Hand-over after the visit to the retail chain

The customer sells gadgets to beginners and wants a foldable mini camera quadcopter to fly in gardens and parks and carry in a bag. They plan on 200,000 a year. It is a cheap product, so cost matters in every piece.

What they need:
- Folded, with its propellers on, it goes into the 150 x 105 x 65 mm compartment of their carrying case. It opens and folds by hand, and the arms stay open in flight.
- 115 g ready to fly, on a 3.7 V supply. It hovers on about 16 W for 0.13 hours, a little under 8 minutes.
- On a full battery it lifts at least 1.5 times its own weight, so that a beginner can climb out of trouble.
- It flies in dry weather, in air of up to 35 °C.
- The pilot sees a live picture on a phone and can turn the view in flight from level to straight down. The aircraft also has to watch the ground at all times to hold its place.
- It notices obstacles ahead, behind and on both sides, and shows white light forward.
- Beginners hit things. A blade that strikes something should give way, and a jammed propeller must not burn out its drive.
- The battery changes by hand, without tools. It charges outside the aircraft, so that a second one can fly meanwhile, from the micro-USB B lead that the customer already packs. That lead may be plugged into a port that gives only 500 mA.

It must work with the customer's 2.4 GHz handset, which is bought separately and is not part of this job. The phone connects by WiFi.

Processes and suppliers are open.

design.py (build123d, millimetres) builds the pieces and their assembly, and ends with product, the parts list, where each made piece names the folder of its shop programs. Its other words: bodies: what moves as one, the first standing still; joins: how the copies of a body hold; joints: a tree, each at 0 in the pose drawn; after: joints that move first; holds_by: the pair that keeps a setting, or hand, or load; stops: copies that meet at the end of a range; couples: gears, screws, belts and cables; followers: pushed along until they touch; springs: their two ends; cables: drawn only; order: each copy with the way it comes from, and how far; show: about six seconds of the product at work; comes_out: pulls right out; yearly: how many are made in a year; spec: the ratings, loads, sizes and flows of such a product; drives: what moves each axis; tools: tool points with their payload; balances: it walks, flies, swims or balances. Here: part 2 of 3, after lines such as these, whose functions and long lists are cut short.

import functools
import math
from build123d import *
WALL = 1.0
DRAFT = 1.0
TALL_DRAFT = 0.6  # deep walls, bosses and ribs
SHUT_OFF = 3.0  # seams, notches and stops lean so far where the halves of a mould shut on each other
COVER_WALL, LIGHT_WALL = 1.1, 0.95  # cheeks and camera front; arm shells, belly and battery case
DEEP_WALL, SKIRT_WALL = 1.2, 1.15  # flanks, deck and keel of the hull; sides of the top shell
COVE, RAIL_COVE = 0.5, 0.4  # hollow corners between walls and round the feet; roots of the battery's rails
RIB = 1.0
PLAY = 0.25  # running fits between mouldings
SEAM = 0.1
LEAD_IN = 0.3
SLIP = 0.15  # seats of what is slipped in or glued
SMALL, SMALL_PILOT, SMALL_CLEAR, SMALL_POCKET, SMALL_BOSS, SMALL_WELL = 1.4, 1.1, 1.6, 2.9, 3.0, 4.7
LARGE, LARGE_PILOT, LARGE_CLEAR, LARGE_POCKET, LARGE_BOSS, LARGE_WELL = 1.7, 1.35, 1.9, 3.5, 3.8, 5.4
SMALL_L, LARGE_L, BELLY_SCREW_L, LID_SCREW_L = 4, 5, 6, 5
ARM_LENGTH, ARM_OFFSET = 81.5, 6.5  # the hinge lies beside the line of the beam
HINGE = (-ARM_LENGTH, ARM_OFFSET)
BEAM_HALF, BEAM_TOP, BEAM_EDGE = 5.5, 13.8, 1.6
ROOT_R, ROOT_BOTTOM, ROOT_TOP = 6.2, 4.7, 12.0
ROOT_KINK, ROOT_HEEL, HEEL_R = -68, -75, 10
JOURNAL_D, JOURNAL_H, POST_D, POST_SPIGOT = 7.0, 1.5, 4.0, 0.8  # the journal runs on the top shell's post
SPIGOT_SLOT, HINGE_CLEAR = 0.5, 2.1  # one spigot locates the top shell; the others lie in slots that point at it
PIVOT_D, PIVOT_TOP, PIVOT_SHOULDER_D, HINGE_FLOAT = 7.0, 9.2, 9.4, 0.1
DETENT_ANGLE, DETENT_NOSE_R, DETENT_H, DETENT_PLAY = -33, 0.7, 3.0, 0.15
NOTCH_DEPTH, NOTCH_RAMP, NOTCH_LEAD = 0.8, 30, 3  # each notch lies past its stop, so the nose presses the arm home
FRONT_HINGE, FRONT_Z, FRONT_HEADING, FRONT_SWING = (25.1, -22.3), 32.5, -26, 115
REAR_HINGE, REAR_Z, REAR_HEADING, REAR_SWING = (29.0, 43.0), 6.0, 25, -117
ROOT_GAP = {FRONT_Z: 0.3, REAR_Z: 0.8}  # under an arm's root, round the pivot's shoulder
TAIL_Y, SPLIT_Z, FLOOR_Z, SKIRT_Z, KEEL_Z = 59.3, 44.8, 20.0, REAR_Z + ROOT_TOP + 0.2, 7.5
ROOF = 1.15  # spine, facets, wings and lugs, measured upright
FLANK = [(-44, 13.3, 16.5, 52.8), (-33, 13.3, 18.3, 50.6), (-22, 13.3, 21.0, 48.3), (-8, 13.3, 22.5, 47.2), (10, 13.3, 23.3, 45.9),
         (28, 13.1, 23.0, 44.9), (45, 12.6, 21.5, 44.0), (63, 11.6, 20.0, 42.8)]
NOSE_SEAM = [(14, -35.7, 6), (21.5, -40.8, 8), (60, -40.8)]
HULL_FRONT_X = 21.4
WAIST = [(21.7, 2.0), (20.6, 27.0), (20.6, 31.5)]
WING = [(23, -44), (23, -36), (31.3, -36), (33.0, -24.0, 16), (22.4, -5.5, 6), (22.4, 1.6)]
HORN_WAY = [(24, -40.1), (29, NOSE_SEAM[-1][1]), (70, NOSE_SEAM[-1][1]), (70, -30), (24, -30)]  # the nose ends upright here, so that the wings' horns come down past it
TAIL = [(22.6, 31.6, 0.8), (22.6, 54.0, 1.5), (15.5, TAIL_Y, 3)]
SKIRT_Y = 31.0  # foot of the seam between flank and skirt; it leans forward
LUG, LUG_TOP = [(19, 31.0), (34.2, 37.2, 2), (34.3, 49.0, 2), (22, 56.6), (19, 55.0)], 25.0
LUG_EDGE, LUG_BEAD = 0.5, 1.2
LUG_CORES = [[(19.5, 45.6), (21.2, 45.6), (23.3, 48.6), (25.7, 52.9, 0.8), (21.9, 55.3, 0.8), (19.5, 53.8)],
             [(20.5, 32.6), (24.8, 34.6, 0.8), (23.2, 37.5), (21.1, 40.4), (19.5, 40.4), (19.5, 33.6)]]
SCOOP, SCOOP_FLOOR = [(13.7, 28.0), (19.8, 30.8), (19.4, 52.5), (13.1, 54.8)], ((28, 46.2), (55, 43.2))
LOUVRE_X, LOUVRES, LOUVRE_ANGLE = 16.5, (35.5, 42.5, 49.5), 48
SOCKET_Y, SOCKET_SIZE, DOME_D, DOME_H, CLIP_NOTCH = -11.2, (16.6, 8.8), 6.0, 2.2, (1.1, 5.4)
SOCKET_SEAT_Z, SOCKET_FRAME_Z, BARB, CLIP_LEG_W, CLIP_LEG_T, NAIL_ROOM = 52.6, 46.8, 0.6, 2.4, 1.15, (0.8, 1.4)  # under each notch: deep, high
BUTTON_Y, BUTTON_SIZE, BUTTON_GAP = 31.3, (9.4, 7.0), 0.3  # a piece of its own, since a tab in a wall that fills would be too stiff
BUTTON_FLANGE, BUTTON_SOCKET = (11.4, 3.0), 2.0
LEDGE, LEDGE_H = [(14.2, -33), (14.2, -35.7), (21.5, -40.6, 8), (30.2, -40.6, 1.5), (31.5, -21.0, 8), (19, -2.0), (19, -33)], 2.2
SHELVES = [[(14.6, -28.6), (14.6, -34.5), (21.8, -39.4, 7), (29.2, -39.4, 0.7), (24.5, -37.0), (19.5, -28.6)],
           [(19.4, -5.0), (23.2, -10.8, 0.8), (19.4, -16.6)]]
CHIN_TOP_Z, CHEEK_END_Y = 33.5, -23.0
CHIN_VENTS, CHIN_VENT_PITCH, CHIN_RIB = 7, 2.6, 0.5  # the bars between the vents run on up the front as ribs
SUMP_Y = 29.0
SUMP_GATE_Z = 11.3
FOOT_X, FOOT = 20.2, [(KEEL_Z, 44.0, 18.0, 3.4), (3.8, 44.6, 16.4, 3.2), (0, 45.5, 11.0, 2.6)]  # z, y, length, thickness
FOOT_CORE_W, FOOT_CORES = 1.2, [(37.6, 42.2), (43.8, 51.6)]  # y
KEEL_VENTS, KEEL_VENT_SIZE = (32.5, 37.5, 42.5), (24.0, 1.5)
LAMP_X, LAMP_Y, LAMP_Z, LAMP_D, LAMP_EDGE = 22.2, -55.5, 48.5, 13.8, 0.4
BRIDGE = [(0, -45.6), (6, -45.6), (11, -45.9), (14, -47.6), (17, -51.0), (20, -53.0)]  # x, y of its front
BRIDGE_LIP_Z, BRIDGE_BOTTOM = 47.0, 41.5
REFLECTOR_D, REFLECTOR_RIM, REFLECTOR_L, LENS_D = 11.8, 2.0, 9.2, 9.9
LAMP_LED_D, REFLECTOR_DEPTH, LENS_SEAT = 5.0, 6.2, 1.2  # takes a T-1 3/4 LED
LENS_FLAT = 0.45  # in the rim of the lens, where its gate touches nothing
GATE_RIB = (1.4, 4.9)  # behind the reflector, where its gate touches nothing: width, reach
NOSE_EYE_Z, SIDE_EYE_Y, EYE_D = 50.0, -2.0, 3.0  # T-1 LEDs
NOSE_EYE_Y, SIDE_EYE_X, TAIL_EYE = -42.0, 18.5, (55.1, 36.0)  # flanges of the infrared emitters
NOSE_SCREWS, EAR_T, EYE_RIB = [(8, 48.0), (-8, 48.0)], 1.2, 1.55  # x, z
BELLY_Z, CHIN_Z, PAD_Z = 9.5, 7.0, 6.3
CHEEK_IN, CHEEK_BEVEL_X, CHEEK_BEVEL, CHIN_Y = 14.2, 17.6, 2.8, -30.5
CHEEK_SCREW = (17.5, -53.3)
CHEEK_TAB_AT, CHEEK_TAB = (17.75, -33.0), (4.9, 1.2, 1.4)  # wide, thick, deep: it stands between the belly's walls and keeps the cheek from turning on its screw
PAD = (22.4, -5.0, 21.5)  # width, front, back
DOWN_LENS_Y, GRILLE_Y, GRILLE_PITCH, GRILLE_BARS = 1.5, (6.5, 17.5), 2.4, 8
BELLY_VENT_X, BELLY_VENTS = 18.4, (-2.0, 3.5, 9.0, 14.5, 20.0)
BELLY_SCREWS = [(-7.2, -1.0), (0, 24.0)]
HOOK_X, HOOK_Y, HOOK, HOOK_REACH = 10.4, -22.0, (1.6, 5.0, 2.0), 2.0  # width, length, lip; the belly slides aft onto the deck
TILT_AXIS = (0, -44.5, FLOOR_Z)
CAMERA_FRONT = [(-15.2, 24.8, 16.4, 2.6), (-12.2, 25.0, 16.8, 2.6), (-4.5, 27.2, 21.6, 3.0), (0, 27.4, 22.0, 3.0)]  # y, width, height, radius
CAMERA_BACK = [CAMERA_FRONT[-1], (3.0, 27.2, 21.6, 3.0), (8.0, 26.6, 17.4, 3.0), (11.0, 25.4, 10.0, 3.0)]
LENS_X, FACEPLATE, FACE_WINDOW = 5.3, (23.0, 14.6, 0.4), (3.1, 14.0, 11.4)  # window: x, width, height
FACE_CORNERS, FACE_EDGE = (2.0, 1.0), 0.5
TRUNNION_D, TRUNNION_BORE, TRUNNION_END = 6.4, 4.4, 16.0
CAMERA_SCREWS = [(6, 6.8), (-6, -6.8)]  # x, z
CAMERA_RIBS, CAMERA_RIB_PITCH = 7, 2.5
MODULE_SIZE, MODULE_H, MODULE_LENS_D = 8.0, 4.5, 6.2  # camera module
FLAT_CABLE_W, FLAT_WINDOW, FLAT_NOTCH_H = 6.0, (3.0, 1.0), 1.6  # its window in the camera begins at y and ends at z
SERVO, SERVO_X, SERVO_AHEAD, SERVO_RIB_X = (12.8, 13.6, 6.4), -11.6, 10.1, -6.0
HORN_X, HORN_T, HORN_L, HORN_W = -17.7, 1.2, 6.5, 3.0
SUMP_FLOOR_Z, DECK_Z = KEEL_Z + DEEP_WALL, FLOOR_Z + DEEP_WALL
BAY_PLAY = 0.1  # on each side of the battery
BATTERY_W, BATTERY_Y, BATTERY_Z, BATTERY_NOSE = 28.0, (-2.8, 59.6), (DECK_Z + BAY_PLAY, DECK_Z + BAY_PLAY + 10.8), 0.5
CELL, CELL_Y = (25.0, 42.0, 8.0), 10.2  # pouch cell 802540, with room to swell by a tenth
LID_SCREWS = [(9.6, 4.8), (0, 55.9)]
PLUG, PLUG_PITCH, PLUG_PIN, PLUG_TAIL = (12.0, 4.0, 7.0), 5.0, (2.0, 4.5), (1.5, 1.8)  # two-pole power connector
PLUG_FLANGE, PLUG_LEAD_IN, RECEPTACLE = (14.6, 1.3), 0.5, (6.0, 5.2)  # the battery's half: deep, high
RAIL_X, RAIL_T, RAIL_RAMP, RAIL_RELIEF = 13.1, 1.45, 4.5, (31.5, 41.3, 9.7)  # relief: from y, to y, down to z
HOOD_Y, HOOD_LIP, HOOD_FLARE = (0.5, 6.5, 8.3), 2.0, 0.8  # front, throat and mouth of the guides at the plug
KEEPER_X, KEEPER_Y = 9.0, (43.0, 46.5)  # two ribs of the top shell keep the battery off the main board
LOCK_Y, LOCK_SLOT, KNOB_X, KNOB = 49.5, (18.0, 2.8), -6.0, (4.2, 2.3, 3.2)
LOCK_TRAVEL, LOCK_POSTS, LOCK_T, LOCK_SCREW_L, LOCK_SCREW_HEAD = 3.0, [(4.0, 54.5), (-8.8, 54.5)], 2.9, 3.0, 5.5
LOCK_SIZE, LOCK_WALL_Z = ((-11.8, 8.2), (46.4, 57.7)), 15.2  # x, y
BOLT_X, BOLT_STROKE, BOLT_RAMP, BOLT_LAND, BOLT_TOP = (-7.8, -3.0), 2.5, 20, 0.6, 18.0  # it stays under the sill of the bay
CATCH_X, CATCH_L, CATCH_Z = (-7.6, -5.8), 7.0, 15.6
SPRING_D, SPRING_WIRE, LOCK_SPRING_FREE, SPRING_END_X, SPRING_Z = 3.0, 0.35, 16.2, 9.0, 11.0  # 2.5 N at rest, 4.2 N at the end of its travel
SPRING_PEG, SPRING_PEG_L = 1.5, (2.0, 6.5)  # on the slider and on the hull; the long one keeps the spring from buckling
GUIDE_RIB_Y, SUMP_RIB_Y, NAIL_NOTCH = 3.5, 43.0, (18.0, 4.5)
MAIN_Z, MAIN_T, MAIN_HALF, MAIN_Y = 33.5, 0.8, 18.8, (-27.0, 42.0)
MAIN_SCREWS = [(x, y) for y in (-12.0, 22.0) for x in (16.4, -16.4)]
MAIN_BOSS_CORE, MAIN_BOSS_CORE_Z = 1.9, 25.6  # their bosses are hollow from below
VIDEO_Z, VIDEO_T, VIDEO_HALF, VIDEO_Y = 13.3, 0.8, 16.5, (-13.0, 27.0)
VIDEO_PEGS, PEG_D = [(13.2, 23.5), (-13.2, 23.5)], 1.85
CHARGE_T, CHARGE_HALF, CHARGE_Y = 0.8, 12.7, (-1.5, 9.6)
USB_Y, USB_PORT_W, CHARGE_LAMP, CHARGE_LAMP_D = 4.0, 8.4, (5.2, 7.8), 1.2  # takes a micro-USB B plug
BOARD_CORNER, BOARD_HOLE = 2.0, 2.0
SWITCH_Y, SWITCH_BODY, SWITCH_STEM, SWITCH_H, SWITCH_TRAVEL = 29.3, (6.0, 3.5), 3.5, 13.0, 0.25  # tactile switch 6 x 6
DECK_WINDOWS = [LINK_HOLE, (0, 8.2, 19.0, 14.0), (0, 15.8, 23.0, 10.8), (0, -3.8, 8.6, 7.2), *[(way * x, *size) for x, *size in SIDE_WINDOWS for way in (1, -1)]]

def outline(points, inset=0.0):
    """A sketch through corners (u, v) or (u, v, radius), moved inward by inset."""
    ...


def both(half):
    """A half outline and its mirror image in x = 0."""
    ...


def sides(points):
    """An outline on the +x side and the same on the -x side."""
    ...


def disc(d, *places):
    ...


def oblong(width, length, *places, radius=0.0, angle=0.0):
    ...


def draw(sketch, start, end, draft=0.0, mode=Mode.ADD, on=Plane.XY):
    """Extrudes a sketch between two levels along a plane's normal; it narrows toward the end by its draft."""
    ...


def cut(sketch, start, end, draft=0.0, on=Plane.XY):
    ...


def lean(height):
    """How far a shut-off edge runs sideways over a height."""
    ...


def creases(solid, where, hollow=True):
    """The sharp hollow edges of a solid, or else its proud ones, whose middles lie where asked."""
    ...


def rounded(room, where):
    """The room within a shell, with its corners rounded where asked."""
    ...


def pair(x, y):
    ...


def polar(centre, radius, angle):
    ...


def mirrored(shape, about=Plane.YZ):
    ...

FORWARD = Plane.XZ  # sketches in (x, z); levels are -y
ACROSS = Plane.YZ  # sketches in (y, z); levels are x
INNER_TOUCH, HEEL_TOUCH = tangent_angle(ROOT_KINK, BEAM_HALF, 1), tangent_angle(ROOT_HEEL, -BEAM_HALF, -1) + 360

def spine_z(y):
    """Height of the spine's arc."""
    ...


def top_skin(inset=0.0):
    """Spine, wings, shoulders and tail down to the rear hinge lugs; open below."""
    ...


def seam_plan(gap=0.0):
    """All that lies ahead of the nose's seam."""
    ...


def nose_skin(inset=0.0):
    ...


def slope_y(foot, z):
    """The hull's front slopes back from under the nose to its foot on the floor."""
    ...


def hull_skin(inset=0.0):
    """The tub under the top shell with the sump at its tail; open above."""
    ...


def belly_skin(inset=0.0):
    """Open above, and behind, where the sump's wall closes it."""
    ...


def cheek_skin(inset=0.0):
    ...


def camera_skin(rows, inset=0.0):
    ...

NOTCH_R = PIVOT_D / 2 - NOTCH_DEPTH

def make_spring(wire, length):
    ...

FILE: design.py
# ---------------------------------------------------------------- Hull

# The four arms: name, side, hand (1: shell A, clockwise rotor), hinge, underside, heading, swing
ARMS = [("front left", 1, 1, FRONT_HINGE, FRONT_Z, FRONT_HEADING, FRONT_SWING),
        ("rear right", -1, 1, (-REAR_HINGE[0], REAR_HINGE[1]), REAR_Z, 180 - REAR_HEADING, -REAR_SWING),
        ("front right", -1, -1, (-FRONT_HINGE[0], FRONT_HINGE[1]), FRONT_Z, 180 - FRONT_HEADING, -FRONT_SWING),
        ("rear left", 1, -1, REAR_HINGE, REAR_Z, REAR_HEADING, REAR_SWING)]


def arm_place(arm, folded=False):
    _, _, hand, hinge, z, heading, swing = arm
    return Pos(*hinge, z) * Rot(0, 0, heading + swing * folded) * Pos(ARM_LENGTH, -hand * ARM_OFFSET, 0)


def on_arm(arm, x, y, z=0.0, folded=False):
    """Where a point of shell A lies on this arm."""
    return tuple((arm_place(arm, folded) * Pos(x, arm[2] * y, z)).position)


def pocket(arm):
    """The room of an arm's root; its two walls stop the arm open and folded, at its underside, and lean away above it."""
    opened = [polar(HINGE, ROOT_R, HEEL_TOUCH), (ROOT_HEEL, -BEAM_HALF), (ROOT_HEEL + 20, -BEAM_HALF - 1)]
    folded = [(ROOT_KINK + 10, -25), (ROOT_KINK + 2, BEAM_HALF), (ROOT_KINK, BEAM_HALF), polar(HINGE, ROOT_R, INNER_TOUCH)]
    corners = [arm[3]] + [on_arm(arm, *p)[:2] for p in opened] + [on_arm(arm, *p, folded=True)[:2] for p in folded]
    top, under = (SPLIT_Z if arm[4] == FRONT_Z else SKIRT_Z) + 0.1, arm[4] + ROOT_BOTTOM
    with BuildPart() as room:
        draw(outline(corners, ROOT_BOTTOM * math.tan(math.radians(DRAFT)) - lean(top - under)), top, under - ROOT_GAP[arm[4]], SHUT_OFF)
        gap = [oblong(3.8, 2 * ROOT_R + 0.6, (arm[1] * (HULL_FRONT_X - 1), arm[3][1]))] if arm[4] == FRONT_Z else []  # ends the side wall square
        for sketch in (disc(2 * ROOT_R + 0.8, arm[3]), *gap):
            draw(sketch, top, under - ROOT_GAP[arm[4]], TALL_DRAFT)
        fillet(room.edges().group_by(Axis.Z)[0], min(COVE, ROOT_GAP[arm[4]]))
    return room.part


def notch(hinge, angle):
    """A vee in the pivot for the detent's nose."""
    foot = polar(hinge, NOTCH_R - 0.04, angle)
    return outline([foot, polar(foot, 2, angle + 90 - NOTCH_RAMP), polar(foot, 2, angle - 90 + NOTCH_RAMP)])


def spigot_seat(hinge):
    """Round at the front left hinge; elsewhere a slot that takes up the two shells' difference in shrinkage."""
    width, away = POST_D - 0.05, Vector(hinge) - Vector(FRONT_HINGE)
    return oblong(width + SPIGOT_SLOT, width, hinge, radius=width / 2, angle=math.degrees(math.atan2(away.Y, away.X))) if away.length else disc(width, hinge)


def over_sump():
    """Side outline of all that lies above the sump's rim, where the top shell's skirt comes down."""
    return outline([(SKIRT_Y, SKIRT_Z), (80, SKIRT_Z), (80, 60), (SKIRT_Y - lean(60 - SKIRT_Z), 60)])


def sump_gate():
    """Air from the belly's grille passes here to the keel's vents."""
    with BuildPart() as gate:
        draw(oblong(2 * RAIL_X - RAIL_T - 0.4, 3.6, (0, SUMP_Y + 0.7)), DECK_Z, SUMP_GATE_Z, SHUT_OFF)
    return gate.part


def nail_notch():
    """In the tail wall, under the battery's lip."""
    width, depth = NAIL_NOTCH
    return outline(both([(width / 2 + 0.4, SKIRT_Z + 1), (width / 2, SKIRT_Z - depth, 2)]))


def chin_ribs():
    front = NOSE_SEAM[0][1]
    with BuildPart() as ribs:
        draw(oblong(CHIN_VENT_PITCH / 2 - 0.05, 4, *[((k - CHIN_VENTS / 2) * CHIN_VENT_PITCH, front) for k in range(CHIN_VENTS + 1)]), SPLIT_Z, CHIN_TOP_Z, TALL_DRAFT)
        side = [(front + 0.6, CHIN_TOP_Z), (front + 0.2, CHIN_TOP_Z), (front - CHIN_RIB, CHIN_TOP_Z + 2), (front - CHIN_RIB - 0.1, SPLIT_Z), (front + 0.6, SPLIT_Z)]
        draw(outline(side), -CHEEK_IN, CHEEK_IN, mode=Mode.INTERSECT, on=ACROSS)
    return ribs.part


def chin_room():
    """In the nose's lower lip, for the ribs."""
    return oblong((CHIN_VENTS + 1) * CHIN_VENT_PITCH, 2 * (CHIN_RIB + PLAY), (0, NOSE_SEAM[0][1]))


def chin_vents():
    with BuildPart() as vents:
        places = [((k - (CHIN_VENTS - 1) / 2) * CHIN_VENT_PITCH, slope_y(CHIN_Y, 28) + 0.9) for k in range(CHIN_VENTS)]
        draw(oblong(1.3, 2.5, *places), CHIN_TOP_Z, FLOOR_Z + 2, TALL_DRAFT)
    return vents.part


LEDGE_Z = FRONT_Z + ROOT_BOTTOM - ROOT_GAP[FRONT_Z] - LEDGE_H
SPRING_START_X, LOCK_TOP = BOLT_X[1], SUMP_FLOOR_Z + LOCK_T
CORED = [(points, SPLIT_Z, LEDGE_Z + DEEP_WALL) for shelf in SHELVES for points in sides(shelf)]
CORED += [(points, SKIRT_Z, SUMP_FLOOR_Z + 0.1) for core in LUG_CORES for points in sides(core)]
FOOT_SLOTS = [([(x + way * FOOT_CORE_W / 2, y) for way in (1, -1) for y in ends[::way]], SUMP_FLOOR_Z + 1, FOOT[1][0]) for ends in FOOT_CORES for x in (FOOT_X, -FOOT_X)]
EYE_SEAT = EYE_D + SLIP
PLUG_Y, PIN_Z = BATTERY_Y[0] - SEAM - PLUG[1] / 2, BATTERY_Z[0] + LIGHT_WALL + RECEPTACLE[1] / 2
BAY_HALF, BAY_TOP = BATTERY_W / 2 + BAY_PLAY, BATTERY_Z[1] + BAY_PLAY
HINGE_SEAT = PIVOT_TOP - POST_SPIGOT - WALL


def hood(way, room=False):
    """A fence with a lip over the battery's corner, flared toward the tail; or the room under it, which is moulded through the deck."""
    (front, throat, mouth), foot = HOOD_Y, FLOOR_Z - 0.5
    spread = lean(MAIN_Z - foot)
    with BuildPart() as part:
        for y, flare in ((front - 1, 0), (throat, 0), (mouth, HOOD_FLARE), (mouth + 1, HOOD_FLARE)):
            side, under, tip = BAY_HALF + flare, BAY_TOP + flare, BAY_HALF - HOOD_LIP
            inside = [(side + 0.14, foot), (side, under), (tip, under)]
            rest = [(tip - spread, foot)] if room else [(tip, MAIN_Z), (side + DEEP_WALL, MAIN_Z), (side + DEEP_WALL + 0.14, FLOOR_Z + 0.5), (side + 0.1, FLOOR_Z + 0.5)]
            with BuildSketch(FORWARD.offset(-y)):
                add(outline([(way * x, z) for x, z in (inside if room else [(side - 0.05, under), (tip, under)]) + rest]))
        loft(ruled=True)
        draw(outline([(front - spread, foot), (mouth + spread, foot), (mouth, MAIN_Z), (front, MAIN_Z)]), -20, 20, mode=Mode.INTERSECT, on=ACROSS)
    return part.part


def rails():
    """They lift the battery from the sill and carry it to the deck."""
    with BuildPart() as part:
        draw(oblong(RAIL_T, TAIL_Y - SUMP_Y - 0.9, *pair(RAIL_X, (TAIL_Y + SUMP_Y + 0.1) / 2)), SUMP_FLOOR_Z - 0.1, DECK_Z, TALL_DRAFT)
        cut(outline([(TAIL_Y - 0.6 - RAIL_RAMP, DECK_Z), (TAIL_Y - 0.6, SKIRT_Z), (TAIL_Y, SKIRT_Z), (TAIL_Y, DECK_Z)]), -20, 20, on=ACROSS)
        front, back, bottom = RAIL_RELIEF
        cut(outline([(front - 1.2, DECK_Z), (front, DECK_Z - BATTERY_NOSE), (front + 1, bottom, 2), (back - 1, bottom, 2), (back, DECK_Z)]), -20, 20, on=ACROSS)
    return part.part


def hull_coves(at):
    """Within the hull: round the deck, up the front ends of the flanks, and round the keel."""
    front = at.Y < CHEEK_END_Y - 2 and abs(at.X) > MAIN_HALF and at.Z < SPLIT_Z
    return abs(at.Z - DECK_Z) < 0.01 or front or at.Z < SUMP_FLOOR_Z + 0.01 and at.Y > TAIL[0][1] + 2

@functools.cache
def make_hull():
    with BuildPart() as fittings:
        draw(disc(LARGE_BOSS + 0.2, *MAIN_SCREWS), FLOOR_Z, MAIN_Z, TALL_DRAFT)
        draw(oblong(6, RIB + 0.3, *[(math.copysign(20.5, x), y) for x, y in MAIN_SCREWS]), FLOOR_Z, MAIN_Z - 5, TALL_DRAFT)
        draw(oblong(10, RIB + 0.4, *pair(BAY_HALF + 5.5, GUIDE_RIB_Y)), FLOOR_Z, MAIN_Z - 5, TALL_DRAFT)
        draw(oblong(12, RIB + 0.45, *pair(RAIL_X + 6, SUMP_RIB_Y)), KEEL_Z, SKIRT_Z - 0.5, TALL_DRAFT)
        draw(disc(2 * (ROOT_R + 0.5 + WALL), *pair(*REAR_HINGE)), KEEL_Z, SKIRT_Z, TALL_DRAFT)  # backs the pocket
        add(hull_skin(WALL / 2), mode=Mode.INTERSECT)
        draw(oblong(3.2, RIB + 0.35, *pair(BAY_HALF + 1.5, SUMP_RIB_Y)), SKIRT_Z - 0.5, DECK_Z + 3.5, TALL_DRAFT)  # takes the side thrust of the lock
        add([rails(), hood(1), hood(-1)])
    with BuildPart() as hull:
        add(hull_skin())
        for ledge in sides(LEDGE):
            draw(outline(ledge), SPLIT_Z, LEDGE_Z, TALL_DRAFT)
        for lug in sides(LUG):
            draw(outline(lug), SKIRT_Z, KEEL_Z, DRAFT)
        draw(oblong(3, 7, *pair(WING[-1][0] - 1.5, SIDE_EYE_Y), radius=0.6), SPLIT_Z, SPLIT_Z - 4.5, 2)
        for way in (1, -1):
            for z, y, length, thick in FOOT:
                with BuildSketch(Plane.XY.offset(z)), Locations((way * FOOT_X, y)):
                    RectangleRounded(thick, length, 1)
            loft(ruled=True)
        fillet(creases(hull.part, lambda at: abs(at.Z - KEEL_Z) < 0.01), COVE)
        add(rounded(hull_skin(WALL), hull_coves), mode=Mode.SUBTRACT)
        cut(oblong(100, 200), SPLIT_Z, 60)
        cut(over_sump(), -40, 40, on=ACROSS)
        add(fittings.part)
        fillet(creases(hull.part, lambda at: abs(at.Z - SUMP_FLOOR_Z) < 0.01 and abs(abs(at.X) - RAIL_X) < RAIL_T and at.Y > SUMP_RIB_Y + 0.9), RAIL_COVE)
        add([rounded(draw(outline(points), top, floor, TALL_DRAFT, Mode.PRIVATE), lambda at: at.Z < floor + 0.01) for points, top, floor in CORED], mode=Mode.SUBTRACT)
        slots = [draw(outline(points), top, floor, TALL_DRAFT, Mode.PRIVATE) for points, top, floor in FOOT_SLOTS]
        add([*slots, sump_gate(), hood(1, room=True), hood(-1, room=True)], mode=Mode.SUBTRACT)
        for arm in ARMS:
            _, _, hand, hinge, z, heading, swing = arm
            add(pocket(arm), mode=Mode.SUBTRACT)
            draw(disc(PIVOT_SHOULDER_D, hinge), z + ROOT_BOTTOM - ROOT_GAP[z], z + ROOT_BOTTOM - HINGE_FLOAT)
            with BuildPart(mode=Mode.PRIVATE) as pivot:
                draw(disc(PIVOT_D + 0.05, hinge), z + ROOT_BOTTOM - HINGE_FLOAT, z + PIVOT_TOP, TALL_DRAFT)
                chamfer(pivot.edges().group_by(Axis.Z)[-1], LEAD_IN)
            add(pivot.part)
            lead = math.copysign(NOTCH_LEAD, swing)
            for turn in (-lead, swing + lead):
                cut(notch(hinge, heading + hand * DETENT_ANGLE + turn), z + PIVOT_TOP, z + ROOT_BOTTOM + 0.8, TALL_DRAFT)
            cut(disc(LARGE_POCKET + 0.2, hinge), z + ROOT_BOTTOM - 3.4, z + HINGE_SEAT, TALL_DRAFT)
            cut(spigot_seat(hinge), z + PIVOT_TOP - POST_SPIGOT, z + PIVOT_TOP)
            cut(disc(HINGE_CLEAR, hinge), z + ROOT_BOTTOM, z + PIVOT_TOP)
        cut(disc(LARGE_PILOT, *MAIN_SCREWS), MAIN_Z, MAIN_Z - LARGE_L, TALL_DRAFT)
        cut(disc(MAIN_BOSS_CORE, *MAIN_SCREWS), FLOOR_Z, MAIN_BOSS_CORE_Z, TALL_DRAFT)
        draw(disc(LARGE_BOSS + 0.1, *BELLY_SCREWS), FLOOR_Z, VIDEO_Z + VIDEO_T, DRAFT)
        cut(disc(LARGE_PILOT, *BELLY_SCREWS), VIDEO_Z + VIDEO_T, FLOOR_Z - 0.6, TALL_DRAFT)
        cut(oblong(HOOK[0] + PLAY, HOOK[1] + 0.8, *pair(HOOK_X, HOOK_Y - HOOK_REACH - 0.25)), FLOOR_Z, DECK_Z)
        cut(Sketch() + [oblong(*window[2:], window[:2], radius=2) for window in DECK_WINDOWS], FLOOR_Z, DECK_Z)
        add(chin_vents(), mode=Mode.SUBTRACT)
        add(chin_ribs())
        cut(oblong(*KEEL_VENT_SIZE, *[(0, y) for y in KEEL_VENTS], radius=KEEL_VENT_SIZE[1] / 2), KEEL_Z, SUMP_FLOOR_Z + COVE)
        cut(disc(EYE_SEAT, (SIDE_EYE_Y, SPLIT_Z)), -30, 30, on=ACROSS)
        cut(nail_notch(), -TAIL_Y + 3, -TAIL_Y - 1, on=FORWARD)
        # Ears for the nose
        for x, z in NOSE_SCREWS:
            draw(oblong(6.4, EAR_T, (x, NOSE_SEAM[0][1] + EAR_T / 2)), SPLIT_Z, z + 2.4, TALL_DRAFT)
            cut(oblong(LARGE_CLEAR, 8, (x, z + 4 - LARGE_CLEAR / 2), radius=LARGE_CLEAR / 2), 30, 40, on=FORWARD)
        # Two channels take the flanges of the battery plug, and with them the push and the pull of the battery
        flange_y = PLUG_Y - (PLUG[1] - PLUG_FLANGE[1]) / 2
        draw(oblong(2.6, PLUG_FLANGE[1] + 2.8, *pair(PLUG_FLANGE[0] / 2 + 0.15, flange_y)), DECK_Z, DECK_Z + PLUG[2], TALL_DRAFT)
        cut(oblong(PLUG_FLANGE[0] + 0.4, PLUG_FLANGE[1] + 0.3, (0, flange_y)), DECK_Z + PLUG[2], DECK_Z, TALL_DRAFT)
        # Slot, guide wall, posts and spring seat of the battery lock; the wall backs the bolt at the height where the catch strikes it
        (left, right), (front, _) = LOCK_SIZE
        wall_y = front - 0.1 - (RIB + 0.35) / 2
        cut(oblong(*LOCK_SLOT, (0, LOCK_Y), radius=0.4), KEEL_Z, SUMP_FLOOR_Z)
        draw(oblong(right - left - 1.5, RIB + 0.35, ((left + right + 1.5) / 2, wall_y)), SUMP_FLOOR_Z, LOCK_WALL_Z, TALL_DRAFT)
        draw(oblong(6, RIB + 0.2, (CATCH_X[1] + 3.5, wall_y)), LOCK_WALL_Z, BOLT_TOP, TALL_DRAFT)
        draw(disc(SMALL_BOSS + 0.2, *LOCK_POSTS), SUMP_FLOOR_Z, LOCK_TOP + 0.1, TALL_DRAFT)
        cut(disc(SMALL_PILOT, *LOCK_POSTS), LOCK_TOP + 0.1, SUMP_FLOOR_Z - 0.4)
        draw(oblong(1.3, 3.0, (SPRING_END_X + 0.63, LOCK_Y)), SUMP_FLOOR_Z, SPRING_Z + 2, TALL_DRAFT)
        draw(oblong(SPRING_PEG, SPRING_PEG, (LOCK_Y, SPRING_Z)), SPRING_END_X + 0.3, SPRING_END_X - SPRING_PEG_L[1], on=ACROSS)
    return hull.part


def below_top_rim():
    """Side outline of all that lies under the top shell's rim."""
    return outline([(-80, 0), (80, 0), (80, SKIRT_Z), (SKIRT_Y + SEAM, SKIRT_Z), (SKIRT_Y + SEAM - lean(SPLIT_Z - SKIRT_Z), SPLIT_Z), (-80, SPLIT_Z)])


def scoop(points, grow):
    """The hollow of a tail vent, grown into the wall behind it."""
    (y0, z0), (y1, z1) = SCOOP_FLOOR
    with BuildPart() as part:
        draw(outline(points, -grow), 52, 38, 1.5)
        split(bisect_by=Plane((0, y0, z0 - grow), z_dir=(0, z0 - z1, y1 - y0)))
    return part.part


def u_notch(width, u, top):
    foot = width / 2 + lean(16)
    return outline([(u - foot, top - 16), (u + foot, top - 16), (u + width / 2 - 0.05, top, width / 2), (u - width / 2 + 0.05, top, width / 2)])


def battery_door():
    half, top = BATTERY_W / 2 + PLAY, BATTERY_Z[1] + PLAY
    return outline(both([(half + lean(top - SKIRT_Z + 1), SKIRT_Z - 1), (half, top, 0.4)]))


def button_outline(inset=0.0):
    width, length = BUTTON_SIZE
    return outline(both([(width / 2 + 0.1, BUTTON_Y - length / 2, 1.2), (width / 2 - 0.7, BUTTON_Y + length / 2, 1.6)]), inset)


def ahead_of_seam(gap=0.0):
    """The nose's side of its seam, which leans aft above the split."""
    with BuildPart() as part:
        draw(seam_plan(-gap - lean(75 - SPLIT_Z)), 75, 20, SHUT_OFF)
        if not gap:
            draw(seam_plan(), 20, 75)
            for way in sides(HORN_WAY):
                cut(outline(way), 20, 75)
    return part.part


def nail_rooms():
    """In the seat of the socket cover, under its notches."""
    return oblong(2, CLIP_NOTCH[1], *pair(SOCKET_SIZE[0] / 2 - 0.85, SOCKET_Y))


def top_coves(at):
    """Within the top shell: the roofs of the lugs, the rims of the wings, the creases of the spine and the tail's edge."""
    rim = at.Z > SPLIT_Z and abs(at.X) > WAIST[0][0] - 0.7 and -34 < at.Y < 0.8
    crease = abs(abs(at.X) - FLANK[0][1]) < 1 and -25 < at.Y < 50 and at.Z > SPLIT_Z
    return abs(at.Z - LUG_TOP + ROOF) < 0.1 or rim or crease or abs(at.X) < 1 and at.Y > 50 and at.Z > 30


SWITCH_TOP_Z = MAIN_Z + MAIN_T + SWITCH_H


@functools.cache
def make_top_shell():
    width, length = SOCKET_SIZE
    with BuildPart() as fittings:
        draw(oblong(width + 2.8, length + 2.8, (0, SOCKET_Y), radius=1), 56, SOCKET_SEAT_Z - ROOF, DRAFT)
        draw(oblong(width + 2.8, CLIP_NOTCH[1] + 2.6, (0, SOCKET_Y)), 56, SOCKET_SEAT_Z - NAIL_ROOM[1] - ROOF, DRAFT)
        draw(oblong(width + 1.2, CLIP_LEG_W + 2, (0, SOCKET_Y)), SOCKET_SEAT_Z, SOCKET_FRAME_Z, DRAFT)  # the barbs hook under its ends
        add([scoop(points, WALL) for points in sides(SCOOP)])
        for _, side, _, hinge, z, _, _ in ARMS:
            top = z + ROOT_TOP + 8
            with BuildPart(mode=Mode.PRIVATE) as socket:
                draw(disc(JOURNAL_D + PLAY + 2.3, hinge), top, z + ROOT_TOP + HINGE_FLOAT, TALL_DRAFT)
                cut(disc(JOURNAL_D + PLAY, hinge), z + ROOT_TOP, top, TALL_DRAFT)
                cut(oblong(10, 14, (hinge[0] - side * 4.5, hinge[1])), z + ROOT_TOP, top, TALL_DRAFT)  # open on the side where the motor's leads swing
                draw(disc(POST_D + 0.1, hinge), top, z + PIVOT_TOP - POST_SPIGOT, TALL_DRAFT)
                chamfer(socket.edges().group_by(Axis.Z)[0], LEAD_IN)
            add(socket.part)
        draw(oblong(EYE_RIB, 6, *pair(SIDE_EYE_X + EYE_RIB / 2 - 0.08, SIDE_EYE_Y)), 52, SPLIT_Z - 1.5, TALL_DRAFT)
        draw(oblong(6, EYE_RIB, (0, TAIL_EYE[0] + EYE_RIB / 2 - 0.1)), 48, TAIL_EYE[1] - 1.5, TALL_DRAFT)
        draw(oblong(RIB + 0.3, KEEPER_Y[1] - KEEPER_Y[0], *pair(KEEPER_X, sum(KEEPER_Y) / 2)), 49, BAY_TOP, TALL_DRAFT)
        cut(outline([(KEEPER_Y[1] - 2.4, BAY_TOP), (KEEPER_Y[1], BAY_TOP), (KEEPER_Y[1], BAY_TOP + 1.7)]), -KEEPER_X - 1, KEEPER_X + 1, on=ACROSS)
        add(top_skin(WALL / 2), mode=Mode.INTERSECT)
    with BuildPart() as shell:
        add(top_skin())
        add(rounded(top_skin(WALL), top_coves), mode=Mode.SUBTRACT)
        cut(below_top_rim(), -40, 40, on=ACROSS)
        add(ahead_of_seam(SEAM), mode=Mode.SUBTRACT)
        add(fittings.part)
        skirt = TAIL[0][0]
        for bead in sides([(skirt - 0.3, LUG_TOP - 0.3), (skirt + 0.2 + LUG_BEAD, LUG_TOP - 0.3), (skirt + 0.2 + LUG_BEAD, LUG_TOP + 0.2), (skirt - 0.3, LUG_TOP + LUG_BEAD + 0.5)]):
            draw(outline(bead), -TAIL[0][1] - 2.2, -TAIL[1][1] + 1, on=FORWARD)
        for way, points in zip((1, -1), sides(SCOOP)):
            with BuildPart(mode=Mode.PRIVATE) as hollow:
                add(scoop(points, 0))
                cut(oblong(14, 1.3, *[(way * LOUVRE_X, y) for y in LOUVRES], angle=way * LOUVRE_ANGLE), 42, 53, DRAFT)
            add(hollow.part, mode=Mode.SUBTRACT)
            cut(oblong(3.2, 1.1, *[(way * (LOUVRE_X - 0.6), y + 2.6) for y in LOUVRES[:2]], angle=way * LOUVRE_ANGLE), 41, 47)
        for _, _, _, hinge, z, _, _ in ARMS:
            cut(disc(LARGE_PILOT, hinge), z + PIVOT_TOP - POST_SPIGOT, z + PIVOT_TOP + LARGE_L if z == FRONT_Z else LUG_TOP - ROOF, TALL_DRAFT)
        cut(oblong(width + 0.3, length + 0.3, (0, SOCKET_Y), radius=0.5), 56, SOCKET_SEAT_Z)
        cut(oblong(width - 1.8, length - 1.6, (0, SOCKET_Y), radius=0.4), SOCKET_FRAME_Z, SOCKET_SEAT_Z, TALL_DRAFT)
        cut(oblong(width - 1.9, length, (0, SOCKET_Y)), SOCKET_FRAME_Z, SOCKET_SEAT_Z - ROOF)
        cut(nail_rooms(), SOCKET_SEAT_Z, SOCKET_SEAT_Z - NAIL_ROOM[1])
        cut(button_outline(), 46, 54)
        cut(u_notch(EYE_SEAT, SIDE_EYE_Y, SPLIT_Z + EYE_SEAT / 2), -30, 30, on=ACROSS)
        cut(u_notch(EYE_SEAT, 0, TAIL_EYE[1] + EYE_SEAT / 2), -70, -50, on=FORWARD)
        cut(battery_door(), -70, -56.5, on=FORWARD)
        fillet(creases(shell.part, lambda at: abs(at.X) > MAIN_HALF and 10 < at.Y < 20 and at.Z > SPLIT_Z), COVE)  # within the waist
    return shell.part


def make_button():
    """Rests on the switch's stem, whatever the height of the board; its flanges keep it under the spine."""
    ends = [BUTTON_Y - BUTTON_SIZE[1], BUTTON_Y + BUTTON_SIZE[1]]
    with BuildPart() as button:
        draw(button_outline(BUTTON_GAP), SWITCH_TOP_Z, 54, TALL_DRAFT)
        cut(outline([(y, spine_z(y)) for y in ends] + [(y, 60) for y in ends[::-1]]), -20, 20, on=ACROSS)
        draw(oblong(*BUTTON_FLANGE, (0, BUTTON_Y - 1.2)), SWITCH_TOP_Z, SWITCH_TOP_Z + WALL)
        draw(disc(SWITCH_STEM + SLIP + 2 * WALL, (0, SWITCH_Y)), SWITCH_TOP_Z - BUTTON_SOCKET, SWITCH_TOP_Z + WALL)
        cut(disc(SWITCH_STEM + SLIP, (0, SWITCH_Y)), SWITCH_TOP_Z - BUTTON_SOCKET, SWITCH_TOP_Z)
    return button.part


def clip_back():
    """The outer side of a leg of the socket cover, from its root down: room for a nail, then a barb whose back slopes at 45 degrees."""
    x, (deep, high) = SOCKET_SIZE[0] / 2 - CLIP_NOTCH[0], NAIL_ROOM
    hook_z = SOCKET_FRAME_Z + 0.17
    return [(x - deep, SOCKET_SEAT_Z), (x - deep, SOCKET_SEAT_Z - high), (x, hook_z + 1.5), (x, hook_z), (x + BARB, hook_z - BARB), (x + BARB, hook_z - BARB - 0.3), (x - 0.1, hook_z - 2.2)]


def make_socket_cover():
    """Carries the infrared receiver, whose dome looks out of it; two legs hook under the frame in the spine, and let go at about 13 N."""
    width, length = SOCKET_SIZE
    back = clip_back()
    with BuildPart() as cover:
        draw(oblong(width, length, (0, SOCKET_Y), radius=0.4), SOCKET_SEAT_Z, spine_z(SOCKET_Y) + 1)
        ends = [SOCKET_Y - length, SOCKET_Y + length]
        cut(outline([(y, spine_z(y)) for y in ends] + [(y, 60) for y in ends[::-1]]), -20, 20, on=ACROSS)
        cut(disc(DOME_D + SLIP, (0, SOCKET_Y)), SOCKET_SEAT_Z, 60)
        cut(oblong(2 * CLIP_NOTCH[0], CLIP_NOTCH[1], *pair(width / 2, SOCKET_Y)), SOCKET_SEAT_Z, 60)
        inner = [(x - CLIP_LEG_T + taper, z) for (x, z), taper in zip([(back[2][0], back[-1][1]), *back[2::-1]], (0.05, 0, 0, -0.05))]
        for leg in sides(back + inner):
            draw(outline(leg), -SOCKET_Y - CLIP_LEG_W / 2, -SOCKET_Y + CLIP_LEG_W / 2, on=FORWARD)
    return cover.part


@functools.cache
def make_nose():
    seam_y = NOSE_SEAM[0][1]
    with BuildPart() as fittings:
        draw(disc(LARGE_BOSS + 0.2, *NOSE_SCREWS), 47, -seam_y, TALL_DRAFT, on=FORWARD)
        draw(disc(EYE_D + 2.4, (0, NOSE_EYE_Z)), 47, -NOSE_EYE_Y, DRAFT, on=FORWARD)
        add(nose_skin(WALL / 2), mode=Mode.INTERSECT)
    with BuildPart() as nose:
        add(nose_skin())
        draw(disc(EYE_D + 2.6, (0, NOSE_EYE_Z)), 43.5, 0.3 - BRIDGE[0][1], 6, on=FORWARD)
        add(nose_skin(WALL), mode=Mode.SUBTRACT)
        add(ahead_of_seam(), mode=Mode.INTERSECT)
        add(fittings.part)
        cut(disc(LARGE_PILOT, *NOSE_SCREWS), -seam_y, -BRIDGE[0][1] - 1.4, TALL_DRAFT, on=FORWARD)
        cut(disc(EYE_SEAT, (0, NOSE_EYE_Z)), 40, 50, on=FORWARD)
        cut(chin_room(), BRIDGE_BOTTOM - 1, SPLIT_Z)
        cut(disc(REFLECTOR_D + SLIP, *pair(LAMP_X, LAMP_Z)), -LAMP_Y, -LAMP_Y - REFLECTOR_RIM, on=FORWARD)
        cut(disc(REFLECTOR_D - 1.2, *pair(LAMP_X, LAMP_Z)), -LAMP_Y, -LAMP_Y - 4, on=FORWARD)
    return nose.part


def make_reflector():
    """About the lamp's axis; z = 0 is the bright rim."""
    rim, lens, neck = REFLECTOR_D / 2, (LENS_D + SLIP) / 2, (LAMP_LED_D + SLIP) / 2
    with BuildPart() as reflector:
        with BuildSketch(Plane.XZ):
            Polygon((lens, 0), (rim, 0), (rim, -REFLECTOR_RIM), (rim - 0.8, -REFLECTOR_RIM), (neck + 1.1, -REFLECTOR_DEPTH - 0.2), (neck + 0.95, -REFLECTOR_L), (neck, -REFLECTOR_L),
                    (neck, -REFLECTOR_DEPTH), (lens - 0.5, -LENS_SEAT), (lens, -LENS_SEAT), align=None)
        revolve(axis=Axis.Z)
        width, reach = GATE_RIB
        draw(outline([(reach, -REFLECTOR_RIM - 0.2), (reach - 0.1, -REFLECTOR_L), (neck + 0.5, -REFLECTOR_L), (neck + 0.5, -REFLECTOR_DEPTH - 0.2)]), -width / 2, width / 2, on=FORWARD)
    return reflector.part


def make_lamp_lens():
    with BuildPart() as lens:
        draw(disc(LENS_D), -LENS_SEAT, -0.1, DRAFT)
        chamfer(lens.edges().group_by(Axis.Z)[-1], 0.2)
        cut(oblong(2 * LENS_FLAT, LENS_D, (LENS_D / 2, 0)), 0, -LENS_SEAT)
    return lens.part


# ---------------------------------------------------------------- Belly and camera


def trunnion_bores():
    cut(disc(TRUNNION_D + PLAY, TILT_AXIS[1:]), -TRUNNION_END - 0.3, TRUNNION_END + 0.3, on=ACROSS)


def behind_belly():
    """Side outline of all that lies behind the belly's open end, which leans forward."""
    return outline([(80, -20), (80, 60), *[(SUMP_Y + SEAM - lean(z - BELLY_Z), z) for z in (60, -20)]])


def hook_mouths():
    return oblong(HOOK[0] + 1, 2 * HOOK_REACH, *pair(HOOK_X, HOOK_Y + HOOK[1] / 2))


def flat_notch():
    """The front camera's flat cable enters the belly here."""
    return oblong(FLAT_CABLE_W + 1, 4, (LENS_X, CHIN_Y + 0.5))


def flat_window():
    """The flat cable leaves the camera's back here, and only bends as the camera tilts."""
    flare = lean(12 - FLAT_WINDOW[0])
    return oblong(FLAT_CABLE_W + 1 + 2 * flare, 14 + 2 * flare, (LENS_X, FLAT_WINDOW[1] - 7))


def grille():
    return oblong(1.2, GRILLE_Y[1] - GRILLE_Y[0], *[((k - (GRILLE_BARS - 1) / 2) * GRILLE_PITCH, sum(GRILLE_Y) / 2) for k in range(GRILLE_BARS)], radius=0.6)


def belly_vents():
    return oblong(2.0, 1.1, *[p for y in BELLY_VENTS for p in pair(BELLY_VENT_X, y)], radius=0.55)


@functools.cache
def make_belly():
    with BuildPart() as fittings:
        draw(oblong(8, 8, *pair(CHEEK_SCREW[0], CHEEK_SCREW[1] + SMALL_BOSS / 2 - 4)), 8, FLOOR_Z, TALL_DRAFT)
        draw(disc(LARGE_WELL + 0.1, *BELLY_SCREWS), PAD_Z, VIDEO_Z, TALL_DRAFT)
        draw(disc(PEG_D + 1.2, *VIDEO_PEGS), BELLY_Z, VIDEO_Z)
        draw(oblong(4.6, HORN_W + 2.2, (HORN_X + 1.1, TILT_AXIS[1])), 8, FLOOR_Z - 3.6, TALL_DRAFT)  # pocket of the servo's horn
        cut(oblong(3.0, HORN_W + SLIP, (HORN_X + 1.5 - SLIP, TILT_AXIS[1])), FLOOR_Z - 3.6, FLOOR_Z - HORN_L - 1.5, TALL_DRAFT)
        draw(oblong(MODULE_SIZE + 2.25, MODULE_SIZE + 2.25, (0, DOWN_LENS_Y)), PAD_Z, PAD_Z + 3)
        add(belly_skin(WALL / 2), mode=Mode.INTERSECT)
    with BuildPart() as belly:
        add(belly_skin())
        fillet(creases(belly.part, lambda at: abs(at.Z - BELLY_Z) < 0.01 and abs(at.X) < CHEEK_IN and at.Y > PAD[1] - 1), COVE)
        draw(disc(MODULE_LENS_D + 2.6, (0, DOWN_LENS_Y)), PAD_Z, PAD_Z - 0.6, 20)
        draw(oblong(LARGE_WELL + 0.9, 7.5, (0, BELLY_SCREWS[1][1] - 0.6), radius=1.5), BELLY_Z + 0.5, PAD_Z + 0.4, 4)  # collar of the rear screw
        add(rounded(belly_skin(LIGHT_WALL), lambda at: at.Z < FLOOR_Z + 5 and at.Y < SUMP_Y + 1), mode=Mode.SUBTRACT)
        cut(oblong(100, 200), FLOOR_Z, 60)
        cut(behind_belly(), -30, 30, on=ACROSS)
        add(fittings.part)
        with BuildPart(mode=Mode.PRIVATE) as pegs:  # they locate the video board until its screws are in
            draw(disc(PEG_D, *VIDEO_PEGS), VIDEO_Z, VIDEO_Z + VIDEO_T + 1.5)
            chamfer(pegs.edges().group_by(Axis.Z)[-1], LEAD_IN)
        add(pegs.part)
        cut(flat_notch(), FLOOR_Z, FLOOR_Z - FLAT_NOTCH_H)
        trunnion_bores()
        cut(disc(SMALL_PILOT, *pair(*CHEEK_SCREW)), FLOOR_Z, FLOOR_Z - SMALL_L - 0.5, TALL_DRAFT)
        draw(oblong(HOOK[0] + 0.2, HOOK[1] + 0.2, *pair(HOOK_X, HOOK_Y)), CHIN_Z + WALL / 2, DECK_Z + SLIP + HOOK[2], TALL_DRAFT)
        cut(hook_mouths(), FLOOR_Z, DECK_Z + SLIP)
        cut(disc(LARGE_POCKET + 0.1, *BELLY_SCREWS), PAD_Z - 1, VIDEO_Z - WALL, TALL_DRAFT)
        cut(disc(LARGE_CLEAR, *BELLY_SCREWS), PAD_Z, VIDEO_Z)
        cut(oblong(MODULE_SIZE + SLIP, MODULE_SIZE + SLIP, (0, DOWN_LENS_Y)), PAD_Z + WALL, PAD_Z + 3.1)
        cut(disc(MODULE_LENS_D + SLIP, (0, DOWN_LENS_Y)), 0, PAD_Z + WALL)
        cut(grille(), 0, PAD_Z + WALL)
        cut(belly_vents(), 0, FLOOR_Z - 6)
    return belly.part

@functools.cache
def make_left_cheek():
    with BuildPart() as fittings:
        draw(disc(SMALL_WELL + 0.7, CHEEK_SCREW), 32, FLOOR_Z, TALL_DRAFT)
        draw(oblong(8, CHEEK_TAB[1], CHEEK_TAB_AT), FLOOR_Z, 32, -TALL_DRAFT)  # carries the tab
        add(cheek_skin(WALL / 2), mode=Mode.INTERSECT)
    with BuildPart() as cheek:
        add(cheek_skin())
        add(cheek_skin(COVER_WALL), mode=Mode.SUBTRACT)
        cut(oblong(100, 200), 0, FLOOR_Z)
        add(fittings.part)
        draw(oblong(*CHEEK_TAB[:2], CHEEK_TAB_AT), FLOOR_Z, FLOOR_Z - CHEEK_TAB[2], TALL_DRAFT)
        chamfer(cheek.edges().group_by(Axis.Z)[0].filter_by(Axis.Y), LEAD_IN)
        trunnion_bores()
        cut(disc(SMALL_POCKET + 0.25, CHEEK_SCREW), 32, FLOOR_Z + WALL, TALL_DRAFT)
        cut(disc(SMALL_CLEAR, CHEEK_SCREW), FLOOR_Z, 32)
    return cheek.part


def make_right_cheek():
    return mirrored(make_left_cheek())


def camera_half(rows, way):
    """Shell, half trunnions and the rib round the servo; way is -1 for the front half and 1 for the back."""
    width = CAMERA_FRONT[-1][1]
    with BuildPart() as fittings:
        draw(oblong(RIB + 0.4, 24, (SERVO_RIB_X, 0)), -way * 16, 0, TALL_DRAFT, on=FORWARD)
        depth = SERVO_AHEAD if way < 0 else SERVO[1] - SERVO_AHEAD
        cut(oblong(SERVO[0], SERVO[2] + 0.22, (SERVO_X + SERVO[0] / 2, 0)), 0, -way * (depth + SLIP / 2), TALL_DRAFT, on=FORWARD)
        draw(disc(SMALL_BOSS + 0.3 if way < 0 else SMALL_WELL + 0.7, *CAMERA_SCREWS), -way * 16, 0, TALL_DRAFT, on=FORWARD)
        add(camera_skin(rows, WALL / 2), mode=Mode.INTERSECT)
    with BuildPart() as half:
        add(camera_skin(rows))
        draw(disc(TRUNNION_D + 2.6), -CHEEK_IN + 0.2, CHEEK_IN - 0.2, on=ACROSS)
        draw(disc(TRUNNION_D), -TRUNNION_END, TRUNNION_END, on=ACROSS)
        room = camera_skin(rows, COVER_WALL if way < 0 else WALL)
        add(rounded(room, lambda at: at.Y < rows[1][0] - 1) if way < 0 else room, mode=Mode.SUBTRACT)
        split(bisect_by=Plane((0, 0, 0), z_dir=(0, way, 0)))
        add(fittings.part)
        for side in (1, -1):
            cut(disc(TRUNNION_BORE), side * (width / 2 - 1.3), side * TRUNNION_END, on=ACROSS)
    return half.part


@functools.cache
def make_camera_front():
    face = -CAMERA_FRONT[0][0]
    with BuildPart() as front:
        add(camera_half(CAMERA_FRONT, -1))
        fillet(front.edges().group_by(Axis.Y)[0], FACE_EDGE)
        draw(oblong(MODULE_SIZE + 2.25, MODULE_SIZE + 2.25, (LENS_X, 0)), face - WALL, face - 3.4, on=FORWARD)
        cut(oblong(MODULE_SIZE + SLIP, MODULE_SIZE + SLIP, (LENS_X, 0)), face - WALL, face - 3.5, on=FORWARD)
        cut(disc(MODULE_LENS_D + SLIP, (LENS_X, 0)), face - WALL, face, on=FORWARD)
        cut(disc(SMALL_PILOT, *CAMERA_SCREWS), 0, SMALL_L - 0.3, on=FORWARD)
    return front.part


@functools.cache
def make_camera_back():
    (_, _, high, _), (y0, _, h0, _), (y1, _, h1, _) = CAMERA_BACK[:3]
    with BuildPart() as back:
        add(camera_half(CAMERA_BACK, 1))
        for k in range(CAMERA_RIBS):
            x = (k - (CAMERA_RIBS - 1) / 2) * CAMERA_RIB_PITCH
            draw(outline([(y0 - 1, h0 / 2 - 0.3), (y0 - 1, h0 / 2 + 0.05), (y1 - 0.6, h1 / 2 + 1.1), (y1, h1 / 2 - 0.3), (y0, h0 / 2 - 0.3)]), x - 0.6, x + 0.6, on=ACROSS)
        cut(disc(SMALL_POCKET + 0.25, *CAMERA_SCREWS), -12, -WALL, TALL_DRAFT, on=FORWARD)
        cut(disc(SMALL_CLEAR, *CAMERA_SCREWS), 0, -12, on=FORWARD)
        cut(flat_window(), -12, -FLAT_WINDOW[0], SHUT_OFF, on=FORWARD)
    return back.part


def make_faceplate():
    with BuildPart() as plate:
        with BuildSketch():
            RectangleRounded(*FACEPLATE[:2], FACE_CORNERS[0])
            with Locations((FACE_WINDOW[0], 0)):
                RectangleRounded(*FACE_WINDOW[1:], FACE_CORNERS[1], mode=Mode.SUBTRACT)
        extrude(amount=FACEPLATE[2])
    return plate.part


def make_camera_module():
    """z = 0 is the front of its square body; it looks along +z."""
    with BuildPart() as module:
        draw(oblong(MODULE_SIZE, MODULE_SIZE), -MODULE_H, 0)
        draw(disc(MODULE_LENS_D), 0, 1.3)
        cut(disc(MODULE_LENS_D - 1.2), 1.3, 0.7, 50)
        with Locations((0, 0, -0.9)):
            Sphere(2.0)
    return module.part


def make_servo_case():
    length, width, height = SERVO
    with BuildPart() as case:
        draw(oblong(width, height, (width / 2 - SERVO_AHEAD, 0), radius=0.6), SERVO_X, SERVO_X + length, on=ACROSS)
        cut(disc(2.9), SERVO_X, SERVO_X + 3, on=ACROSS)
    return case.part


def make_servo_output():
    with BuildPart() as output:
        draw(disc(2.8), SERVO_X + 2.9, HORN_X, on=ACROSS)
        draw(disc(4.4) + oblong(HORN_W, HORN_L + HORN_W / 2, (0, HORN_W / 4 - HORN_L / 2), radius=HORN_W / 2), HORN_X, HORN_X + HORN_T, on=ACROSS)
    return output.part


# ---------------------------------------------------------------- Battery, lock and boards

CASE_RIM_Z, CASE_FLOOR_Z = BATTERY_Z[1] - WALL, BATTERY_Z[0] + LIGHT_WALL
CHARGE_Z = CASE_FLOOR_Z + RECEPTACLE[1]
LID_SEAT_Z = CHARGE_Z + CHARGE_T + WALL
RECEPTACLE_FLANGE_Y = BATTERY_Y[0] + LIGHT_WALL + 0.15 + PLUG_FLANGE[1] / 2


def battery_plan(inset=0.0):
    return outline(both([(BATTERY_W / 2, BATTERY_Y[0], 1.8), (BATTERY_W / 2, BATTERY_Y[1], 1.2)]), inset)


def rim_notch(middle, width, bottom):
    half, top = width / 2, CASE_RIM_Z + 1
    return outline([(middle - half, bottom), (middle + half, bottom), (middle + half + lean(top - bottom), top), (middle - half - lean(top - bottom), top)])


def socket_notch():
    return rim_notch(0, PLUG[0] + SLIP, CASE_FLOOR_Z)


def usb_notch():
    return rim_notch(USB_Y, USB_PORT_W, CHARGE_Z + CHARGE_T - 0.4)


def make_battery_case():
    front, back = BATTERY_Y
    (far, near), catch_y = CATCH_X, LOCK_SIZE[1][0] - 0.15
    with BuildPart() as case:
        draw(battery_plan(), CASE_RIM_Z, BATTERY_Z[0], TALL_DRAFT)
        room = draw(battery_plan(LIGHT_WALL), CASE_RIM_Z, CASE_FLOOR_Z, TALL_DRAFT, Mode.PRIVATE)
        add(rounded(room, lambda at: at.Z < CASE_FLOOR_Z + 0.01), mode=Mode.SUBTRACT)
        cut(oblong(PLUG_FLANGE[0] + 0.4, PLUG_FLANGE[1] + 0.1, (0, RECEPTACLE_FLANGE_Y)), CASE_FLOOR_Z, CASE_FLOOR_Z + COVE)
        cut(outline([(front, BATTERY_Z[0]), (front + 2 * BATTERY_NOSE, BATTERY_Z[0]), (front, BATTERY_Z[0] + BATTERY_NOSE + 0.1)]), -20, 20, on=ACROSS)
        draw(oblong(2 * RAIL_X - 3, WALL, (0, back - 0.65)), BATTERY_Z[0], SKIRT_Z + 0.3, TALL_DRAFT)  # a fingernail pulls on this lip
        tip = catch_y - CATCH_L
        draw(outline([(far, catch_y), (far, tip), (far + 1.1, tip), (near, tip + (near - far - 1.1) / math.tan(math.radians(BOLT_RAMP))), (near, catch_y)]), BATTERY_Z[0], CATCH_Z, TALL_DRAFT)
        draw(oblong(BATTERY_W / 2, RIB, (0, CELL_Y - 0.15 - RIB / 2), (0, CELL_Y + CELL[1] + 0.15 + RIB / 2)), CASE_FLOOR_Z, BATTERY_Z[0] + 2.5)
        # The socket's flanges lie between the front wall and two ribs; the charge board rests on these, on a third rib and on the boss
        draw(oblong(3.6, RIB + 0.2, *pair(PLUG[0] / 2 + 1.95, RECEPTACLE_FLANGE_Y + (PLUG_FLANGE[1] + RIB) / 2 + 0.15)), CASE_FLOOR_Z, CHARGE_Z, TALL_DRAFT)
        draw(oblong(2.6, RIB + 0.1, (LIGHT_WALL + 0.9 - BATTERY_W / 2, USB_Y + USB_PORT_W / 2 + 0.7)), CASE_FLOOR_Z, CHARGE_Z, TALL_DRAFT)
        for at, top in zip(LID_SCREWS, (CHARGE_Z, LID_SEAT_Z - WALL)):
            draw(disc(SMALL_BOSS + 0.2, at), CASE_FLOOR_Z, top, DRAFT)
            cut(disc(SMALL_PILOT, at), top, LID_SEAT_Z - LID_SCREW_L - 0.7, TALL_DRAFT)
        cut(socket_notch(), -front - LIGHT_WALL - 0.12, -front + 1, on=FORWARD)
        cut(usb_notch(), -BATTERY_W / 2 - 1, 1.5 - BATTERY_W / 2, on=ACROSS)
    return case.part


def make_battery_lid():
    front = BATTERY_Y[0]
    with BuildPart() as lid:
        draw(battery_plan(), CASE_RIM_Z, BATTERY_Z[1], DRAFT)
        cut(outline([(front, BATTERY_Z[1]), (front + 2 * BATTERY_NOSE, BATTERY_Z[1]), (front, BATTERY_Z[1] - BATTERY_NOSE + 0.1)]), -20, 20, on=ACROSS)
        ends = oblong(40, CELL_Y + CELL[1] + 1, (0, (CELL_Y + CELL[1]) / 2))
        draw(battery_plan(LIGHT_WALL + 0.06) - battery_plan(2 * LIGHT_WALL + 0.06) - ends, CASE_RIM_Z, CASE_RIM_Z - 0.9)
        draw(oblong(PLUG[0] + 2 * lean(RECEPTACLE[1]), RIB + 0.1, (0, front + 0.6)), CASE_RIM_Z, CHARGE_Z + 0.03, TALL_DRAFT)  # closes the notch over the socket
        draw(disc(SMALL_WELL + 0.2, *LID_SCREWS), CASE_RIM_Z, LID_SEAT_Z - WALL)
        cut(disc(SMALL_POCKET + 0.05, *LID_SCREWS), BATTERY_Z[1], LID_SEAT_Z, TALL_DRAFT)
        cut(disc(SMALL_CLEAR, *LID_SCREWS), LID_SEAT_Z, LID_SEAT_Z - WALL)
        cut(disc(CHARGE_LAMP_D, CHARGE_LAMP), CASE_RIM_Z, BATTERY_Z[1])
    return lid.part


def make_cell():
    width, length, thick = CELL
    with BuildPart() as cell:
        draw(oblong(width, thick, (0, thick / 2), radius=2.4), -4, -length, on=FORWARD)
        draw(oblong(width - 1.5, thick - 1.6, (0, thick / 2), radius=1), 0, -4, on=FORWARD)  # protection board under tape
    return cell.part


def make_battery_socket():
    deep, high = RECEPTACLE
    pins = pair(PLUG_PITCH / 2, 0)
    with BuildPart() as socket:
        draw(oblong(PLUG[0], high), 0, -deep, on=FORWARD)
        draw(oblong(*PLUG_FLANGE, (0, RECEPTACLE_FLANGE_Y - BATTERY_Y[0])), -high / 2, high / 2)
        draw(oblong(PLUG_PIN[0], 0.5, *pins), -deep, -deep - 2, on=FORWARD)
        cut(disc(PLUG_PIN[0] + 0.02, *pins), 0, -PLUG_PIN[1] - 0.5, on=FORWARD)
        cut(disc(PLUG_PIN[0] + 2 * PLUG_LEAD_IN, *pins), 0, -2 * PLUG_LEAD_IN, 30, on=FORWARD)
    return socket.part


def make_battery_plug():
    """It hangs under the main board by its two tails."""
    foot, top, pins = DECK_Z + 0.2 - PIN_Z, MAIN_Z - PIN_Z, pair(PLUG_PITCH / 2, 0)
    with BuildPart() as plug:
        draw(oblong(*PLUG_FLANGE, (0, (PLUG_FLANGE[1] - PLUG[1]) / 2)), foot, foot + PLUG[2])
        chamfer(plug.edges().group_by(Axis.Z)[0], LEAD_IN)
        draw(oblong(*PLUG[:2]), foot, foot + PLUG[2])
        draw(oblong(PLUG_PITCH + 3, PLUG[1] - 1), foot + PLUG[2], top)
        draw(disc(PLUG_TAIL[0], *pins), top, top + PLUG_TAIL[1])
        draw(disc(PLUG_PIN[0], *pins), 0, -PLUG[1] / 2 - PLUG_PIN[1], on=FORWARD)
        chamfer(plug.edges().group_by(Axis.Y)[-1], PLUG_LEAD_IN)
    return plug.part


def make_battery_lock():
    """The battery's catch pushes the bolt aside by its ramp; the spring shoots it again. Two screws keep the slider flat."""
    (left, right), (front, back) = LOCK_SIZE
    (nose, heel), under, post = BOLT_X, SUMP_FLOOR_Z + 0.05, SMALL_BOSS + 0.2
    ramp_end, waist = front + BOLT_LAND + BOLT_STROKE / math.tan(math.radians(BOLT_RAMP)), 2 * LOCK_POSTS[1][1] - back
    with BuildPart() as lock:
        draw(outline([(nose - 0.6, front), (right, front), (right, back), (left, back), (left, waist), (nose - 0.6, waist)]), under, LOCK_TOP)
        cut(oblong(20, SPRING_D + 0.5, (heel + 10, LOCK_Y)), under, LOCK_TOP)
        for (x, y), travel in zip(LOCK_POSTS, (LOCK_TRAVEL, 2 * LOCK_TRAVEL)):
            cut(oblong(post + travel, post + 0.3, (x - travel / 2, y), radius=post / 2), under, LOCK_TOP)
        draw(oblong(right - heel + 1, RIB + 0.2, ((heel + right - 1) / 2, front + RIB / 2 + 0.1)), LOCK_TOP, LOCK_WALL_Z - 0.2, TALL_DRAFT)
        draw(outline([(nose, front), (heel, front), (heel, ramp_end), (nose + BOLT_STROKE, ramp_end), (nose, front + BOLT_LAND)]), LOCK_TOP, BOLT_TOP, TALL_DRAFT)
        cut(disc(2.0, (heel - 2.1, front + 2.2)), BOLT_TOP, SPRING_Z, TALL_DRAFT)
        draw(oblong(*KNOB[:2], (KNOB_X, LOCK_Y), radius=0.6), under, KEEL_Z - KNOB[2], DRAFT)
        draw(oblong(SPRING_PEG, SPRING_PEG, (LOCK_Y, SPRING_Z)), heel - 0.3, heel + SPRING_PEG_L[0], on=ACROSS)
    return lock.part


def make_lock_spring():
    return make_spring(SPRING_WIRE, SPRING_END_X - SPRING_START_X)


def make_main_board():
    with BuildPart() as board:
        draw(outline(both([(MAIN_HALF, y, BOARD_CORNER) for y in MAIN_Y])), 0, MAIN_T)
        cut(disc(BOARD_HOLE, *MAIN_SCREWS), 0, MAIN_T)
        cut(disc(PLUG_TAIL[0] + 0.3, *pair(PLUG_PITCH / 2, PLUG_Y)), 0, MAIN_T)
    return board.part
